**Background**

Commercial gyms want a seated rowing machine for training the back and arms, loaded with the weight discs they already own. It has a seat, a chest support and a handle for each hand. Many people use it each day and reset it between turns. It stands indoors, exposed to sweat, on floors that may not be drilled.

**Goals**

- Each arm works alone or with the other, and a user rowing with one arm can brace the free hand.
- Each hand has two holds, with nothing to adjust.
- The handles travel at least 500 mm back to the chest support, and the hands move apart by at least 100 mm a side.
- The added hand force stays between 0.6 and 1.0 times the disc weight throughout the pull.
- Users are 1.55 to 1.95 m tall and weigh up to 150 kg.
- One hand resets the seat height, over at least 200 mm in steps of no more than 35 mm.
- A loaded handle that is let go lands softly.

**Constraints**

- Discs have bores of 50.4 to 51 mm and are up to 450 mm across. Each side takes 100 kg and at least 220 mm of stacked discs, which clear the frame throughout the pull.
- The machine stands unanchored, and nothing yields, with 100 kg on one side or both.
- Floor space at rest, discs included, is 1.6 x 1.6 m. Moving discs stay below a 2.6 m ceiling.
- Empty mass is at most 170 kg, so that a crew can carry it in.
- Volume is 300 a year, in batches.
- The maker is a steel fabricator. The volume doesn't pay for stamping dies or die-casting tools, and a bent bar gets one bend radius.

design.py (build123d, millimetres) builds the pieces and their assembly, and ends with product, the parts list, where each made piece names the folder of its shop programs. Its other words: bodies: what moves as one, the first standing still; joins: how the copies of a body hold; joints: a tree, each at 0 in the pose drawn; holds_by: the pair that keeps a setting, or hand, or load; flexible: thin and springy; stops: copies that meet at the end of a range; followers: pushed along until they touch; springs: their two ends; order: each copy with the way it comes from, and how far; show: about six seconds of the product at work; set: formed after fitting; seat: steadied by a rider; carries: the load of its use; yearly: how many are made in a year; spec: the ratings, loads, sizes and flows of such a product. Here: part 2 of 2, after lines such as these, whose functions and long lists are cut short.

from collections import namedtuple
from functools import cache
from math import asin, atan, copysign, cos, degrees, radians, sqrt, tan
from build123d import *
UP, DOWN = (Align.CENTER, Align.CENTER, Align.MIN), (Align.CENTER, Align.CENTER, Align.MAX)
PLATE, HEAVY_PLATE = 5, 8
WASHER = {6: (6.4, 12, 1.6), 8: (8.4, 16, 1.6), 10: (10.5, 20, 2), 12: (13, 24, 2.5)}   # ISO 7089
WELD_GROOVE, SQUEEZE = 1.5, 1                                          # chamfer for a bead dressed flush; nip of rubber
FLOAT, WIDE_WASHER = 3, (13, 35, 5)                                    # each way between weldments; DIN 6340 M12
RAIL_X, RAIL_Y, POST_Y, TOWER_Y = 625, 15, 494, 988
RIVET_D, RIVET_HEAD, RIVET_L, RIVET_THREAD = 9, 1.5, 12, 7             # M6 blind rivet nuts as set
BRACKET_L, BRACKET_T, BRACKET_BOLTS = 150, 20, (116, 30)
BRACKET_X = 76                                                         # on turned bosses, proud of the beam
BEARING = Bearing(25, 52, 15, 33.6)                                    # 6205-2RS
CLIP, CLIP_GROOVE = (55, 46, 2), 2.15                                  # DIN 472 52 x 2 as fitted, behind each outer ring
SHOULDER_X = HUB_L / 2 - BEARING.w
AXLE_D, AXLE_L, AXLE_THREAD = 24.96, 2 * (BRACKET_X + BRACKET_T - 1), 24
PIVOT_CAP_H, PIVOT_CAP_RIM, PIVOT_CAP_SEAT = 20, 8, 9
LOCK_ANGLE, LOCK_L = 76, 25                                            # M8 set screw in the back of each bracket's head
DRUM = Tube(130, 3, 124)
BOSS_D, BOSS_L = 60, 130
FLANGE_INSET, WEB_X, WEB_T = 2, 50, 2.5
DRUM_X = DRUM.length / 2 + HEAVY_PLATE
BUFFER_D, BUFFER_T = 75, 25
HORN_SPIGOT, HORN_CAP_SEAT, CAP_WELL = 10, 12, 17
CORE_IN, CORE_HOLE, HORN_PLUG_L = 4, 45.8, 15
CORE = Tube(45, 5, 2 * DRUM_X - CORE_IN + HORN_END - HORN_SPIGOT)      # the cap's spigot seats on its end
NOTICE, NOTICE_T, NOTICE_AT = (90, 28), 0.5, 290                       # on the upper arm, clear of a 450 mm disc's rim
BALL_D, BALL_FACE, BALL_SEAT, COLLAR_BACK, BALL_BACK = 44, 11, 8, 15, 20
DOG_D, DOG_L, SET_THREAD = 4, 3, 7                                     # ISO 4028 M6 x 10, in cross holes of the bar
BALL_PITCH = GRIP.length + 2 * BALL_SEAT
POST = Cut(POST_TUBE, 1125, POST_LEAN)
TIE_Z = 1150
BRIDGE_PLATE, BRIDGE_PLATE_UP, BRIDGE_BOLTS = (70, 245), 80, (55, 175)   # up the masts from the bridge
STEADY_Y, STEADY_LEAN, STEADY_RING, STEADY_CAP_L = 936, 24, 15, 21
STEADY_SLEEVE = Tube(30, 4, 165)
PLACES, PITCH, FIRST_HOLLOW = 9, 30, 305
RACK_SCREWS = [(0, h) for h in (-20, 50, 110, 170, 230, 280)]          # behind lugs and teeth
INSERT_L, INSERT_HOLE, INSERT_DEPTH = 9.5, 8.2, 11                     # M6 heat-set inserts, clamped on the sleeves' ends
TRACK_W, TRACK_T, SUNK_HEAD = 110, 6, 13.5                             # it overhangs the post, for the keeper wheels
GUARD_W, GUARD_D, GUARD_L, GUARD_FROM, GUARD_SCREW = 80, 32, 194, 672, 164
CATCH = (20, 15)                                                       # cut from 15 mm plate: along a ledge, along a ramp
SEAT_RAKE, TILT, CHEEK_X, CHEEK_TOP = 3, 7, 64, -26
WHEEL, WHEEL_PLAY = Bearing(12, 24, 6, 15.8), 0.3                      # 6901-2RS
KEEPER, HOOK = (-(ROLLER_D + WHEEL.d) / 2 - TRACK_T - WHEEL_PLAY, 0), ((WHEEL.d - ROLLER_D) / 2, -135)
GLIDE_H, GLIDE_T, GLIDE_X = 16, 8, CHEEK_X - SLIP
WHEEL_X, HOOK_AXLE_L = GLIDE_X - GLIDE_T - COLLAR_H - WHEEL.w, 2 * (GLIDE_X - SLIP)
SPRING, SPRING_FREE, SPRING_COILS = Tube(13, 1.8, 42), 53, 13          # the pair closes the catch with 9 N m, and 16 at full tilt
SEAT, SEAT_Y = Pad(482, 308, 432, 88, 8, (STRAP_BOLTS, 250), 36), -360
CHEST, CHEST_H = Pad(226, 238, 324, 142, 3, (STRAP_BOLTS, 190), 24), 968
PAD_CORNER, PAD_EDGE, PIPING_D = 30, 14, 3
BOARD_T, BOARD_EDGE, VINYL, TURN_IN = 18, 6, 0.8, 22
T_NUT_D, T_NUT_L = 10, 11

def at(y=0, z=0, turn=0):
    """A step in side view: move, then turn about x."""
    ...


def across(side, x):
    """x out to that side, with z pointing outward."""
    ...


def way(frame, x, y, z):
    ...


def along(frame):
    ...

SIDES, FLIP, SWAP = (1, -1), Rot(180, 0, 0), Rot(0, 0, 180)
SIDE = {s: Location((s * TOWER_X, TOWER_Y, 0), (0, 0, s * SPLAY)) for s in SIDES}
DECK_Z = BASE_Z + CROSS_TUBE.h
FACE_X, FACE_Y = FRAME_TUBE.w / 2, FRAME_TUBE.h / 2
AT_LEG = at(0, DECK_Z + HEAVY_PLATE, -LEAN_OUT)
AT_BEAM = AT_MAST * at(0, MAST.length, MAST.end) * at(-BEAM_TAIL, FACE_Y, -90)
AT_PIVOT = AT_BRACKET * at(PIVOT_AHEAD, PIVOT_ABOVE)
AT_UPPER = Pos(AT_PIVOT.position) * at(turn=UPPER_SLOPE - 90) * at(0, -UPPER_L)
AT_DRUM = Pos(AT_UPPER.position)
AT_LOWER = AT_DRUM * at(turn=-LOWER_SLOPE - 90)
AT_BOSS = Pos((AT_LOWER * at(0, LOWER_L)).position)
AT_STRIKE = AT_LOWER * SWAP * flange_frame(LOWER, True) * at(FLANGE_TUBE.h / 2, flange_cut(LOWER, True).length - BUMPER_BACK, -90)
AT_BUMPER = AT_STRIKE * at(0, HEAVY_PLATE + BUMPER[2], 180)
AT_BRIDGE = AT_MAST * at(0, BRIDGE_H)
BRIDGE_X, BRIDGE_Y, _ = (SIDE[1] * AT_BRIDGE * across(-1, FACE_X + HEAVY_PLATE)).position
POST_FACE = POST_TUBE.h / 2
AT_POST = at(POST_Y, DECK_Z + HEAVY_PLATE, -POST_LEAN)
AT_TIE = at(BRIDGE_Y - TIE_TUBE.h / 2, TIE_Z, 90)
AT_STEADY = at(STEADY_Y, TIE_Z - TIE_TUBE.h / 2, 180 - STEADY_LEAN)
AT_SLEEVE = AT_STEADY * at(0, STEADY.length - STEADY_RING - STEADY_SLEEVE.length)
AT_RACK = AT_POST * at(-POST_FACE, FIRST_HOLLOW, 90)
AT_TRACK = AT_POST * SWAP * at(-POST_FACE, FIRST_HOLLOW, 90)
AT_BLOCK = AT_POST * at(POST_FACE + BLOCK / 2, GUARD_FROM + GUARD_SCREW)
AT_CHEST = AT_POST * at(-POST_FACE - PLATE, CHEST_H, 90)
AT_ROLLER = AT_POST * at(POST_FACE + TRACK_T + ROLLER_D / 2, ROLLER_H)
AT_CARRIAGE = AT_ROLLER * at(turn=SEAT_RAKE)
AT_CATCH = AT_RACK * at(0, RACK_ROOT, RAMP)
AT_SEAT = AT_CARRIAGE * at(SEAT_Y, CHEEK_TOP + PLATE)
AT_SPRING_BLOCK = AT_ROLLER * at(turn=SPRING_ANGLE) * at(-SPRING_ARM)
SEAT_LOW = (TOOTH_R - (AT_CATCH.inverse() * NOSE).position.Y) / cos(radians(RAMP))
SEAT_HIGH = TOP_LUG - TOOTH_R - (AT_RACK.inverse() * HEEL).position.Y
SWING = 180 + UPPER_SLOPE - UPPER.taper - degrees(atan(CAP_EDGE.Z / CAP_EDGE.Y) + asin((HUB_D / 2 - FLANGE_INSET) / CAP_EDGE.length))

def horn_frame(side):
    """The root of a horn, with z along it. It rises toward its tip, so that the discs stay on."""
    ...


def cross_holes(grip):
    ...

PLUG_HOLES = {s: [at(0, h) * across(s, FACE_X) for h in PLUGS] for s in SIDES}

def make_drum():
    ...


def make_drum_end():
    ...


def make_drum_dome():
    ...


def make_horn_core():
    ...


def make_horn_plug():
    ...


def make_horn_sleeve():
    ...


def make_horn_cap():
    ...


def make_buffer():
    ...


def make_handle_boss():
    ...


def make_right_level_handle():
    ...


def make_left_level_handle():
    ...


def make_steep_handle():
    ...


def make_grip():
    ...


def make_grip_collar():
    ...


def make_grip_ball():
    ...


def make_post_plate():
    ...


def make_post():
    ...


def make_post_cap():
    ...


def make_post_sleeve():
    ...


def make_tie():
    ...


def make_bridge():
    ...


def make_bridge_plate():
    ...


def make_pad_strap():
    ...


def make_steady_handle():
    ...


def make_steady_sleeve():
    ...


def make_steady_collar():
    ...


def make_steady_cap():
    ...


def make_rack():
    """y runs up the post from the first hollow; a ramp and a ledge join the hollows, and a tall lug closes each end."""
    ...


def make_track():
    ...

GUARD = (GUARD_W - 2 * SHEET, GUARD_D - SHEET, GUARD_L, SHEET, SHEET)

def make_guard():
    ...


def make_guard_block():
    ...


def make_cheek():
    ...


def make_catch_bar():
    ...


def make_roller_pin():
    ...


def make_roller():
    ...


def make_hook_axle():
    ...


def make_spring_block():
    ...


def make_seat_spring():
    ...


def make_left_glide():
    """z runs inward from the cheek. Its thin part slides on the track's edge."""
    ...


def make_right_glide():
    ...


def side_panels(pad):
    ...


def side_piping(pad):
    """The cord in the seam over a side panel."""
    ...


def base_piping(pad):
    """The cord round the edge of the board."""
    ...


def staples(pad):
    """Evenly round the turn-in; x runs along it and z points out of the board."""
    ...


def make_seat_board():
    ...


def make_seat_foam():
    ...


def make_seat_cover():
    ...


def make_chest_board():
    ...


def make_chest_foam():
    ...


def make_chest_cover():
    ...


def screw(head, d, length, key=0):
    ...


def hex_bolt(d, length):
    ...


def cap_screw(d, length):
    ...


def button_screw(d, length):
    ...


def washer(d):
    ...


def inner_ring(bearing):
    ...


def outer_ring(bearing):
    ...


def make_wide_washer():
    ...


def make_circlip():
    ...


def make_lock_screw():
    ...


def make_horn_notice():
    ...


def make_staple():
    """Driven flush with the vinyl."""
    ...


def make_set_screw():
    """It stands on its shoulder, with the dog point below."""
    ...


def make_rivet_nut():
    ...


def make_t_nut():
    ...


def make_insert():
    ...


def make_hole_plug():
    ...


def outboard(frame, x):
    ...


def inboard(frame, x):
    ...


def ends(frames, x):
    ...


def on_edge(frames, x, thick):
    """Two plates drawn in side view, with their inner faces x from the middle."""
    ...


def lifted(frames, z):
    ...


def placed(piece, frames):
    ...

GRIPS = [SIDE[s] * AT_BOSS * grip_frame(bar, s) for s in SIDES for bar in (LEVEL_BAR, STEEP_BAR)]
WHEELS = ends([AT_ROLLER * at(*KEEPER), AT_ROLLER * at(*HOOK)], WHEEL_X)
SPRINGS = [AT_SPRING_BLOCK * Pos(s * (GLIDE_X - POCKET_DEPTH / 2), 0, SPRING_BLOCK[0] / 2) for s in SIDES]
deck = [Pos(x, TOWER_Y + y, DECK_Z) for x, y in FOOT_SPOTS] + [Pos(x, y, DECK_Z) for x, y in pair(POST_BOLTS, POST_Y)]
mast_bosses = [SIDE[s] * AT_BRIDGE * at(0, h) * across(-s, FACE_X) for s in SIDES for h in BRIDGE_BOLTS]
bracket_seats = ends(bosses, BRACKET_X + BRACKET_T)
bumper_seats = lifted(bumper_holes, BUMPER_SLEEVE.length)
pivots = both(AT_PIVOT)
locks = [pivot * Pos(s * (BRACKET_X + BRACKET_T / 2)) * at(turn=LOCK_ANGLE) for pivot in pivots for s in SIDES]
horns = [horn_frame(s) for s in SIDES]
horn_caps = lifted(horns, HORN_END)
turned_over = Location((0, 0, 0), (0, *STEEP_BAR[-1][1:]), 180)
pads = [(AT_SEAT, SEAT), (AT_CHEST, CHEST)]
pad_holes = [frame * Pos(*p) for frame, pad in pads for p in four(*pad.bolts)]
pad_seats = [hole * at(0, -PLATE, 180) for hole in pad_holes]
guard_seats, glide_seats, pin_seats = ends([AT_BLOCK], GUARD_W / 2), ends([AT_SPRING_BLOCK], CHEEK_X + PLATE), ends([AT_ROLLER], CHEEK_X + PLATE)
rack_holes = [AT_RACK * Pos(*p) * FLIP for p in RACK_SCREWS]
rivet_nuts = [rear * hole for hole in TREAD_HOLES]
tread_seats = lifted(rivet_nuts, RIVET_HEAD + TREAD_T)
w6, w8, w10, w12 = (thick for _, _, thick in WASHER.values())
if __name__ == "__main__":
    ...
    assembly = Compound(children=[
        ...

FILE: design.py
        *placed(make_drum(), outboard(AT_DRUM, -DRUM.length / 2)),  # Drum
        *placed(make_drum_end(), [SIDE[s] * AT_DRUM * at(turn=90 * s * end) * across(end, DRUM.length / 2) for s in SIDES for end in SIDES]),  # Drum end
        *placed(make_drum_dome(), inboard(AT_DRUM, DRUM_X)),  # Drum dome
        *placed(make_horn_core(), lifted(horns, CORE_IN - 2 * DRUM_X)),  # Horn core

        *placed(make_horn_plug(), lifted(horns, CORE.length - 2 * DRUM_X - HORN_PLUG_L)),  # Horn plug
        *placed(make_buffer(), horns),  # Buffer
        *placed(make_horn_sleeve(), lifted(horns, BUFFER_T - SQUEEZE)),  # Horn sleeve
        *placed(make_horn_cap(), horn_caps),  # Horn cap
        *placed(make_horn_notice(), [on_edge([SIDE[s] * AT_UPPER * at(turn=90) * at(NOTICE_AT)], WEB_X, NOTICE_T)[s < 0] for s in SIDES]),  # Horn notice
        *placed(make_handle_boss(), outboard(AT_BOSS, -BOSS_L / 2)),  # Handle boss
        SIDE[1] * AT_BOSS * make_right_level_handle(),  # Right level handle-1
        SIDE[-1] * AT_BOSS * make_left_level_handle(),  # Left level handle-1
        *placed(make_steep_handle(), [SIDE[1] * AT_BOSS, SIDE[-1] * AT_BOSS * turned_over]),  # Steep handle
        *placed(make_grip(), lifted(GRIPS, BALL_SEAT)),  # Grip
        *placed(make_grip_ball(), GRIPS),  # Grip ball
        *placed(make_grip_collar(), [g * Rot(0, 180, 0) for g in lifted(GRIPS, BALL_PITCH)]),  # Grip collar
        at(POST_Y, DECK_Z) * make_post_plate(),  # Post plate-1
        AT_POST * make_post(),  # Post-1
        AT_POST * at(0, POST.length) * make_post_cap(),  # Post cap-1
        *placed(make_post_sleeve(), rack_holes),  # Post sleeve
        AT_TIE * make_tie(),  # Tie-1

        at(BRIDGE_Y, TIE_Z) * across(1, -BRIDGE_X) * make_bridge(),  # Bridge-1
        *placed(make_bridge_plate(), [on_edge([SIDE[s] * AT_BRIDGE * at(0, BRIDGE_PLATE_UP)], FACE_X, HEAVY_PLATE)[s > 0] for s in SIDES]),  # Bridge plate
        AT_STEADY * make_steady_handle(),  # Steady handle-1
        AT_SLEEVE * make_steady_sleeve(),  # Steady sleeve-1
        AT_SLEEVE * FLIP * make_steady_collar(),  # Steady collar-1
        AT_SLEEVE * at(0, STEADY_SLEEVE.length + STEADY_CAP_L, 180) * make_steady_cap(),  # Steady cap-1

        AT_RACK * make_rack(),  # Rack-1
        AT_TRACK * make_track(),  # Track-1
        AT_POST * at(POST_FACE + GUARD[1], GUARD_FROM + GUARD_L / 2, 90) * make_guard(),  # Guard-1
        AT_BLOCK * across(1, -GUARD[0] / 2) * make_guard_block(),  # Guard block-1
        *placed(make_cheek(), on_edge([AT_CARRIAGE], CHEEK_X, PLATE)),  # Cheek
        *placed(make_pad_strap(), [frame * at(s * pad.bolts[1] / 2, -PLATE) for frame, pad in pads for s in SIDES]),  # Pad strap
        AT_CATCH * at(CATCH[1] / 2, CATCH[0] / 2) * across(1, -CHEEK_X) * make_catch_bar(),  # Catch bar-1
        AT_ROLLER * across(1, -CHEEK_X) * make_roller_pin(),  # Roller pin-1
        AT_ROLLER * across(1, -TRACK_W / 2) * make_roller(),  # Roller-1
        AT_ROLLER * Plane.YZ.offset(GLIDE_X).location * FLIP * make_right_glide(),  # Right glide-1
        AT_ROLLER * Plane.YZ.offset(-GLIDE_X).location * make_left_glide(),  # Left glide-1
        AT_ROLLER * at(*HOOK) * across(1, -HOOK_AXLE_L / 2) * make_hook_axle(),  # Hook axle-1
        *placed(make_spring_block(), ends([AT_SPRING_BLOCK], CHEEK_X)),  # Spring block
        *placed(make_seat_spring(), SPRINGS),  # Seat spring
        AT_SEAT * make_seat_board(),  # Seat board-1
        AT_SEAT * make_seat_foam(),  # Seat foam-1
        AT_SEAT * make_seat_cover(),  # Seat cover-1
        AT_CHEST * make_chest_board(),  # Chest board-1
        AT_CHEST * make_chest_foam(),  # Chest foam-1
        AT_CHEST * make_chest_cover(),  # Chest cover-1
        *placed(side_piping(SEAT), [AT_SEAT * panel.offset(PIPING_D / 2).location for panel in side_panels(SEAT)]),  # Seat piping
        *placed(side_piping(CHEST), [AT_CHEST * panel.offset(PIPING_D / 2).location for panel in side_panels(CHEST)]),  # Chest piping
        AT_SEAT * base_piping(SEAT),  # Seat welt-1
        AT_CHEST * base_piping(CHEST),  # Chest welt-1
        *placed(make_staple(), [frame * spot for frame, pad in pads for spot in staples(pad)]),  # Staple
        *placed(inner_ring(BEARING), ends(pivots, SHOULDER_X)),  # Bearing inner ring
        *placed(outer_ring(BEARING), ends(pivots, SHOULDER_X)),  # Bearing outer ring
        *placed(make_circlip(), ends(pivots, SHOULDER_X - CLIP[2])),  # Circlip
        *placed(inner_ring(WHEEL), WHEELS),  # Wheel inner ring
        *placed(outer_ring(WHEEL), WHEELS),  # Wheel outer ring
        *placed(hex_bolt(12, 30), lifted(deck, HEAVY_PLATE + w12) + lifted(mast_bosses, HEAVY_PLATE + WIDE_WASHER[2])),  # Frame bolt
        *placed(hex_bolt(12, 40), lifted(bracket_seats, w12)),  # Bracket bolt
        *placed(washer(12), lifted(deck, HEAVY_PLATE) + bracket_seats),  # Washer M12
        *placed(make_wide_washer(), lifted(mast_bosses, HEAVY_PLATE)),  # Wide washer
        *placed(cap_screw(10, 30), ends(pivots, BRACKET_X + BRACKET_T + PIVOT_CAP_SEAT)),  # Axle screw
        *placed(make_lock_screw(), lifted(locks, AXLE_D / 2 + LOCK_L)),  # Lock screw
        *placed(cap_screw(10, 40), lifted(horn_caps, HORN_CAP_SEAT)),  # Horn screw
        *placed(button_screw(10, 25), lifted(pin_seats, w10)),  # Roller screw
        *placed(washer(10), pin_seats),  # Washer M10
        *placed(hex_bolt(8, 25), lifted(pad_seats, w8)),  # Pad bolt
        *placed(cap_screw(8, 20), lifted(bumper_seats, w8)),  # Bumper screw
        *placed(button_screw(8, 16), lifted(guard_seats, w8)),  # Guard screw
        *placed(cap_screw(8, 16), lifted(glide_seats, w8)),  # Glide screw
        *placed(washer(8), pad_seats + bumper_seats + guard_seats + glide_seats),  # Washer M8
        *placed(make_insert(), rack_holes),  # Insert
        *placed(make_t_nut(), lifted(pad_holes, BOARD_T)),  # Tee nut
        *placed(screw(Cone(3, 6.72, 3.72, align=DOWN), 6, 65, 4), [AT_TRACK * Pos(x, y, TRACK_T) for x, y in RACK_SCREWS]),  # Rack screw
        *placed(make_rivet_nut(), rivet_nuts),  # Rivet nut
        *placed(button_screw(6, 20), lifted(tread_seats, w6)),  # Tread screw
        *placed(washer(6), tread_seats),  # Washer M6
        *placed(make_set_screw(), [hole for grip in GRIPS for hole in cross_holes(grip)]),  # Set screw
        *placed(make_hole_plug(), [SIDE[s] * AT_LEG * hole for s in SIDES for hole in PLUG_HOLES[s]]),  # Hole plug
    ])


# Order of assembly, and the joins made at each step

JOINS = []


def c(name, first=1, count=1):
    """The names of a run of copies."""
    return [f"{name}-{first + k}" for k in range(count)]


def put(copies, source=None, travel=60, **joins):
    JOINS.extend([a, b, how] for how, others in joins.items() for a in copies for b in others)
    return {"put": copies} if source is None else {"put": copies, "from": source, "travel": travel}


def group(name, steps, source, travel):
    return [{"group": name, "steps": steps}, put(["@" + name], source, travel)]


def axes(frame):
    return way(frame, 1, 0, 0), way(frame, 0, 1, 0), way(frame, 0, 0, 1)


X, Y, Z = axes(Location())


def bolted(washers, screws, source, travel=60):
    return [put(washers, source, travel), put(screws, source, travel)]


def bearing_step(name, k, source, **pressed):
    """Both rings go in together; pressed names the seat of the inner or the outer one."""
    JOINS.extend([f"{name} {which} ring-{k}", *seat, "press"] for which, seat in pressed.items())
    return put(c(name + " outer ring", k) + c(name + " inner ring", k), source)


def base_steps():
    crossmembers = c("Front crossmember") + c("Rear crossmember")
    steps = [put(c("Rail")), put(crossmembers, -X, weld=c("Rail")), put(c("Rail", 2), -X, weld=crossmembers),
             put(c("Threaded bush", 1, 8), Z, weld=crossmembers[:1]), put(c("Threaded bush", 9, 2), Z, weld=crossmembers[1:])]
    for n in (1, 2):
        steps += [put(c("Sloped cap", 2 * n - 1), -Y, weld=c("Rail", n)), put(c("Sloped cap", 2 * n), Y, weld=c("Rail", n))]
    steps += [put(c("Rivet nut", 1 + 3 * k, 3), out, stake=crossmembers[1:]) for k, out in enumerate(2 * [Y, -Y])]
    return steps + [put(c("Floor pad", 2 * n - 1, 2), -Z, glue=c("Rail", n)) for n in (1, 2)]


def upright_steps(n, side, hand):
    leg, mast, beam, stub = c(hand + " leg"), c(hand + " mast"), c("Head beam", n), c("Stop stub", n)
    out, ahead, to_lever = way(SIDE[side], side, 0, 0), along(SIDE[side] * AT_BEAM), along(SIDE[side] * AT_BUMPER)
    return [put(c("Foot plate", n)), put(leg, Z, weld=c("Foot plate", n)), put(mast, Z, weld=leg), put(beam, Z, weld=mast),
            put(c("Sloped cap", 4 + n), -ahead, weld=beam), put(c("Beam cap", n), ahead, weld=beam),
            put(c("Beam boss", 4 * n - 3, 4), out, 170, weld=beam), put(c("Mast boss", 2 * n - 1, 2), -out, 170, weld=mast),
            put(stub, to_lever, weld=mast), put(c("Stop plate", n), to_lever, weld=stub), put(c("Bumper", n), to_lever),
            put(c("Bumper sleeve", 2 * n - 1, 2), to_lever), *bolted(c("Washer M8", 7 + 2 * n, 2), c("Bumper screw", 2 * n - 1, 2), to_lever),
            put(c("Hole plug", 2 * n - 1, 2), out, snap=leg)]


def lever_steps(n, side, hand):
    x, horn, first = way(SIDE[side], 1, 0, 0), along(horn_frame(side)), 2 * n - 1
    drum, hub, boss, core = (c(name, n) for name in ("Drum", "Hub", "Handle boss", "Horn core"))
    handles, faces = [c(hand + " level handle"), c("Steep handle", n)], [(first, x), (first + 1, -x)]
    steps, mitred = [put(drum)], []
    for arm, frame, tip in (("Upper", AT_UPPER, hub), ("Lower", AT_LOWER, boss)):
        outside, inside, ahead = c(arm + " outer flange", n), c(arm + " inner flange", n), along(SIDE[side] * frame)
        steps += [put(outside, ahead, weld=drum), put(tip, ahead, weld=outside), put(inside, x, 150, weld=tip + mitred)]
        steps += [put(c(arm + " web", k), out, weld=outside + inside + drum + tip) for k, out in faces]
        mitred = inside
    steps += [put(c("Drum end", k), out, weld=drum) for k, out in faces]
    steps += [put(core, horn, 160, weld=c("Drum end", first, 2)), put(c("Horn plug", n), horn, weld=core),
              put(c("Drum dome", n), -side * x, weld=c("Drum end", n + 1)), put(c("Strike plate", n), along(SIDE[side] * AT_STRIKE), weld=inside),
              put(handles[0], side * x, 80, weld=boss), put(handles[1], -side * x, 80, weld=boss),
              *[put(c("Circlip", k), out, 30) for k, out in faces], put(c("Axle", n), x, 180)]
    for k, out in faces:
        steps.append(bearing_step("Bearing", k, out, outer=hub))
    steps += [put(c(name, n), horn, 290) for name in ("Buffer", "Horn sleeve", "Horn cap", "Horn screw")]
    steps.append(put(c("Horn notice", n), side * x, glue=c("Upper web", first + n - 1)))     # the outer web
    for k in (first, first + 1):
        _, radial, back = axes(GRIPS[k - 1])
        steps += [put(c("Grip collar", k), -back, 250), put(c("Grip", k), -back, 230, glue=c("Grip collar", k)),
                  put(c("Grip ball", k), -back, 30, glue=c("Grip", k)), put(c("Set screw", 2 * k - 1, 2), radial, 15)]
    return steps


def pivot_steps(n, side, hand):
    """Spacers and brackets go on the axle at the bench; then the lever is set astride the head beam."""
    x = way(SIDE[side], 1, 0, 0)
    faces = [(2 * n - 1, x), (2 * n, -x)]
    washers, bolts = c("Washer M12", 3 + 8 * n, 8), c("Bracket bolt", 8 * n - 7, 8)
    brackets = [put(c(name, k), out, 30) for k, out in faces for name in ("Outer spacer", "Pivot bracket")]
    return [*group(hand + " lever", LEVER_STEPS[hand] + brackets, way(SIDE[side], 0, -1, 0), 260),
            *bolted(washers[::2], bolts[::2], x), *bolted(washers[1::2], bolts[1::2], -x),
            *[put(c(name, k), out, 40) for k, out in faces for name in ("Pivot cap", "Axle screw")],
            put(c("Lock screw", 2 * n - 1, 2), along(SIDE[side] * AT_PIVOT * at(turn=LOCK_ANGLE)), 30)]


def post_steps():
    post, (_, ahead, up), down = c("Post"), axes(AT_POST), along(AT_STEADY)
    steps = [put(c("Post plate")), put(post, Z, weld=c("Post plate")), put(c("Post cap"), up, weld=post), put(c("Tie"), Y, weld=post),
             put(c("Bridge"), Y, weld=c("Tie")), *[put(c("Bridge plate", n), side * X, weld=c("Bridge")) for n, side, _ in HANDS],
             put(c("Steady handle"), down, weld=c("Tie")), put(c("Pad strap", 3, 2), -ahead, weld=post), put(c("Guard block"), ahead, weld=post),
             put(c("Post sleeve", 1, len(RACK_SCREWS)), ahead, weld=post),
             *[put(c("Steady " + name), down, 210, glue=c("Steady handle")) for name in ("collar", "sleeve", "cap")],
             *group("Rack", [put(c("Rack")), put(c("Insert", 1, len(RACK_SCREWS)), ahead, press=c("Rack"))], -ahead, 60),
             put(c("Track"), ahead), put(c("Rack screw", 1, len(RACK_SCREWS)), ahead, 90), put(c("Guard"), ahead)]
    for n, side, _ in HANDS:
        steps += bolted(c("Washer M8", 12 + n), c("Guard screw", n), side * X)
    return steps


def pad_steps(name, first, frame, staple_copies):
    face, board_copy, vinyl = along(frame), c(name + " board"), c(name + " cover")
    sewn = [put(vinyl), put(c(name + " welt"), -face, sew=vinyl), *[put(c(name + " piping", n), side * X, sew=vinyl) for n, side, _ in HANDS]]
    pad = [put(board_copy), put(c("Tee nut", first, 4), face, press=board_copy),
           put(c(name + " foam"), face, glue=board_copy), *group(name + " cover", sewn, face, 160), put(staple_copies, -face, 15)]
    return group(name + " pad", pad, face, 60) + bolted(c("Washer M8", first, 4), c("Pad bolt", first, 4), -face)


def runner_steps():
    axle = c("Hook axle")
    steps = [put(axle)]
    for n, side, hand in HANDS:
        glide, out = c(hand + " glide"), side * X
        fitted = [put(glide, press=axle), bearing_step("Wheel", n, -out, inner=glide), put(c("Spring block", n), out), put(c("Seat spring", n), out)]
        steps += [bearing_step("Wheel", n + 2, out, inner=axle), *group(hand + " glide", fitted, out, 40)]
    return steps + [put(c("Roller"), Y), put(c("Roller pin"), X, 140)]


def carriage_steps():
    _, ahead, up = axes(AT_POST)
    weldment = [put(c("Catch bar")), *[put(c("Cheek", n), side * X, weld=c("Catch bar")) for n, side, _ in HANDS],
                put(c("Pad strap", 1, 2), up, weld=c("Cheek", 1, 2))]
    steps = [{"group": "Runner", "steps": RUNNER_STEPS}, {"put": ["@Runner"], "path": [up * -200, ahead * 140]}, *group("Carriage", weldment, -ahead, 160)]
    for n, side, _ in HANDS:
        steps += bolted(c("Washer M10", n) + c("Washer M8", 14 + n), c("Roller screw", n) + c("Glide screw", n), side * X)
    return steps + pad_steps("Seat", 1, AT_SEAT, c("Staple", 1, SEAT.staples))


def copies_in(steps, but=()):
    found = [n for step in steps for n in step.get("put") or copies_in(step["steps"])]
    return [n for n in found if not n.startswith(("@", *but))]


HANDS = [(1, 1, "Right"), (2, -1, "Left")]
LEVER_STEPS = {hand[2]: lever_steps(*hand) for hand in HANDS}
RUNNER_STEPS = runner_steps()
CARRIAGE_STEPS = carriage_steps()
ORDER = group("Base", base_steps(), Z, 60)
for hand in HANDS:
    ORDER += group(hand[2] + " upright", upright_steps(*hand), Z, 60)
ORDER += group("Post", post_steps(), -Y, 200)
for n, side, _ in HANDS:     # the bridge draws the uprights in along their slots before the feet are bolted
    ORDER += bolted(c("Wide washer", 2 * n - 1, 2), c("Frame bolt", 9 + 2 * n, 2), way(SIDE[side], -side, 0, 0), 35)
ORDER += bolted(c("Washer M12", 1, 10), c("Frame bolt", 1, 10), Z, 35)
for n, side, hand in HANDS:
    ORDER += [put(c("Tread cover", n), Z)]
    for first, out in ((6 * n - 5, Y), (6 * n - 2, -Y)):
        ORDER += bolted(c("Washer M6", first, 3), c("Tread screw", first, 3), out)
    ORDER += pivot_steps(n, side, hand)
ORDER += CARRIAGE_STEPS + pad_steps("Chest", 5, AT_CHEST, c("Staple", 1 + SEAT.staples, CHEST.staples))

RUNNER = copies_in(RUNNER_STEPS, ["Roller", "Spring block", "Wheel outer"])
ROLLING = {"roller": ("Roller-1", AT_ROLLER), **{f"wheel {k}": (f"Wheel outer ring-{k}", frame) for k, frame in enumerate(WHEELS, 1)}}

BLUE = "#35688f leather"
MADE = [
    ("mild steel S235", "black paint", [
        "Rail", "Front crossmember", "Rear crossmember", "Sloped cap", "Threaded bush", "Foot plate", "Right leg", "Left leg",
        "Right mast", "Left mast", "Mast boss", "Head beam", "Beam cap", "Stop stub", "Stop plate", "Pivot bracket", "Hub", "Strike plate",
        "Upper outer flange", "Upper inner flange", "Lower outer flange", "Lower inner flange", "Upper web", "Lower web",
        "Drum", "Drum end", "Drum dome", "Horn core", "Horn plug", "Handle boss", "Right level handle", "Left level handle",
        "Steep handle", "Post plate", "Post", "Post cap", "Tie", "Bridge", "Bridge plate", "Pad strap", "Steady handle",
        "Guard", "Guard block", "Cheek", "Beam boss", "Post sleeve"]),
    ("steel S420", "black paint", ["Catch bar"]),
    ("steel C45", "blackened steel", ["Axle", "Outer spacer", "Roller pin", "Hook axle", "Bumper sleeve"]),
    ("mild steel S235", "blackened steel", ["Track", "Spring block"]),
    ("spring steel", "steel", ["Seat spring"]),
    ("stainless steel 304", "polished stainless steel", ["Horn sleeve"]),
    ("aluminium 6061-T6", "polished aluminium", ["Pivot cap", "Horn cap", "Grip", "Grip ball", "Grip collar", "Steady collar", "Steady cap"]),
    ("acetal (POM)", "black plastic", ["Rack", "Roller"]),
    ("PA6", "black plastic", ["Right glide", "Left glide"]),
    ("ABS", "black plastic", ["Tread cover"]),
    ("rubber NR", "black rubber", ["Floor pad", "Bumper", "Buffer", "Steady sleeve"]),
    ("plywood", "plywood", ["Seat board", "Chest board"]),
    ("foam", "foam", ["Seat foam", "Chest foam"]),
    ("fabric", BLUE, ["Seat cover", "Chest cover"]),     # vinyl-coated upholstery cloth
]
SAME_SHAPE = {"Right mast": "Mast", "Left mast": "Mast"}
FASTENERS = {
    "Frame bolt": "ISO4017 M12x30", "Bracket bolt": "ISO4017 M12x40", "Pad bolt": "ISO4017 M8x25",
    "Axle screw": "ISO4762 M10x30", "Roller screw": "ISO7380 M10x25", "Guard screw": "ISO7380 M8x16",
    "Horn screw": "ISO4762 M10x40", "Bumper screw": "ISO4762 M8x20", "Glide screw": "ISO4762 M8x16",
    "Rack screw": "ISO10642 M6x65", "Tread screw": "ISO7380 M6x20", "Lock screw": f"ISO4026 M8x{LOCK_L}",
    **{f"Washer M{d}": f"ISO7089 M{d}" for d in WASHER},
}

product = {
    "name": "Plate-loaded seated low row",
    "yearly": 300,

    "pieces": {
        **{name: {"folder": SAME_SHAPE.get(name, name).lower().replace(" ", "_"), "material": material, "finish": finish}
           for material, finish, names in MADE for name in names},
        **{name: {"bought": size, "finish": "zinc steel"} for name, size in FASTENERS.items()},
        **{f"{name} {which} ring": {"bought": size, "finish": "steel"}     # sealed, 2RS
           for name, size in (("Bearing", "BEARING 6205"), ("Wheel", "BEARING 6901")) for which in ("inner", "outer")},
        "Circlip": {"bought": "internal circlip DIN 472 52 x 2", "material": "spring steel", "finish": "blackened steel", "grams": 8, "flexible": True},
        "Wide washer": {"bought": "thick hardened washer DIN 6340 M12", "material": "steel", "finish": "zinc steel", "grams": 33},
        "Insert": {"bought": f"knurled heat-set insert M6 x {INSERT_L}", "material": "brass", "finish": "brass", "grams": 2,
                   "threads": [{"male": False, "d": 6, "pitch": 1, "from": [0, 0, 0], "to": [0, 0, -INSERT_L]}]},
        "Staple": {"bought": "upholstery staple 80/10", "material": "steel", "finish": "zinc steel", "grams": 0.15},
        "Set screw": {"bought": "dog point set screw ISO 4028 M6 x 10", "material": "steel", "finish": "zinc steel", "grams": 1.5,
                      "threads": [{"male": True, "d": 6, "pitch": 1, "from": [0, 0, SET_THREAD], "to": [0, 0, 0]}]},
        "Rivet nut": {"bought": "knurled blind rivet nut M6, flat head", "material": "steel", "finish": "zinc steel", "grams": 4, "set": True,
                      "threads": [{"male": False, "d": 6, "pitch": 1, "from": [0, 0, RIVET_THREAD - RIVET_L], "to": [0, 0, -RIVET_L]}]},
        "Tee nut": {"bought": "pronged tee nut M8 x 11", "material": "steel", "finish": "zinc steel", "grams": 7,
                    "threads": [{"male": False, "d": 8, "pitch": 1.25, "from": [0, 0, 0], "to": [0, 0, -T_NUT_L]}]},
        **{name: {"bought": "vinyl piping cord 3 mm, by the metre", "material": "PVC", "finish": BLUE, "grams": grams}
           for name, grams in (("Seat piping", 5), ("Seat welt", 15), ("Chest piping", 5), ("Chest welt", 10))},
        "Hole plug": {"bought": "snap-in dome plug for a 16 mm hole", "material": "LDPE", "finish": "black plastic", "grams": 2},
        "Horn notice": {"bought": "printed vinyl label 90 x 28 mm: heavy discs take two people", "material": "PVC", "finish": "#f2c230 plastic", "grams": 2},
    },
    "bodies": {"frame": [], "runner": RUNNER, "seat": copies_in(CARRIAGE_STEPS, [*RUNNER, "Roller-1", "Wheel outer"]),
               **{name: [copy] for name, (copy, _) in ROLLING.items()},
               **{hand + " lever": copies_in(steps, ["Axle", "Bearing inner"]) for hand, steps in LEVER_STEPS.items()}},
    "joins": JOINS,     # welds are MIG; the thread locker on every screw in a metal thread isn't listed

    "joints": [
        *[{"name": hand + " pull", "type": "hinge", "on": "frame", "moves": hand + " lever", "range": [0, SWING], "holds_by": "hand",
           "at": (SIDE[side] * AT_PIVOT).position, "axis": way(SIDE[side], -1, 0, 0)} for _, side, hand in HANDS],
        {"name": "height", "type": "slide", "on": "frame", "moves": "runner", "at": AT_ROLLER.position, "axis": along(AT_POST),
         "range": [SEAT_LOW, SEAT_HIGH], "holds_by": ["Catch bar-1", "Rack-1"]},
        {"name": "tilt", "type": "hinge", "on": "runner", "moves": "seat", "at": AT_ROLLER.position, "axis": -X,
         "range": [0, TILT], "holds_by": "hand"},
        *[{"name": name, "type": "hinge", "on": "runner", "moves": name, "at": frame.position, "axis": X} for name, (_, frame) in ROLLING.items()],
    ],
    "stops": [
        *[{"joint": hand + " pull", "at": 0, "between": [f"Strike plate-{n}", f"Bumper-{n}"]} for n, _, hand in HANDS],
        *[{"joint": hand + " pull", "at": SWING, "between": [f"Upper outer flange-{n}", f"Beam cap-{n}"]} for n, _, hand in HANDS],
        *[{"joint": "height", "at": end, "between": ["Catch bar-1", "Rack-1"]} for end in (SEAT_LOW, SEAT_HIGH)],
        {"joint": "tilt", "at": 0, "between": ["Catch bar-1", "Rack-1"]},
        {"joint": "tilt", "at": TILT, "between": ["Spring block-1", "Right glide-1"]},
    ],
    "followers": [{"joint": "tilt", "between": ["Catch bar-1", "Rack-1"], "toward": -1}],     # springs and weight seat the catch; a hand lifts the free edge
    "springs": [{"copy": f"Seat spring-{n}", "from": ["seat", frame.position], "to": ["runner", (frame * at(0, SPRING.length)).position]}
                for n, frame in enumerate(SPRINGS, 1)],
    "order": ORDER,
    "show": [
        {"move": {"height": 2 * PITCH}, "seconds": 1.1},
        {"move": {"Right pull": 45}, "seconds": 1.3}, {"move": {"Left pull": 45}, "seconds": 1.3},
        {"move": {"Right pull": 0, "Left pull": 0}, "seconds": 1.4},
    ],
    "carries": [{"on": ["Seat cover-1"], "newtons": 1500}, {"on": ["Horn sleeve-1"], "newtons": 1000}, {"on": ["Horn sleeve-2"], "newtons": 1000}],
    "spec": {"size": [1400, 1440, 1730], "grams": 192000,
             "loads": [{"on": "Chest cover-1", "newtons": 2000, "way": [0, 1, 0]}]},
}
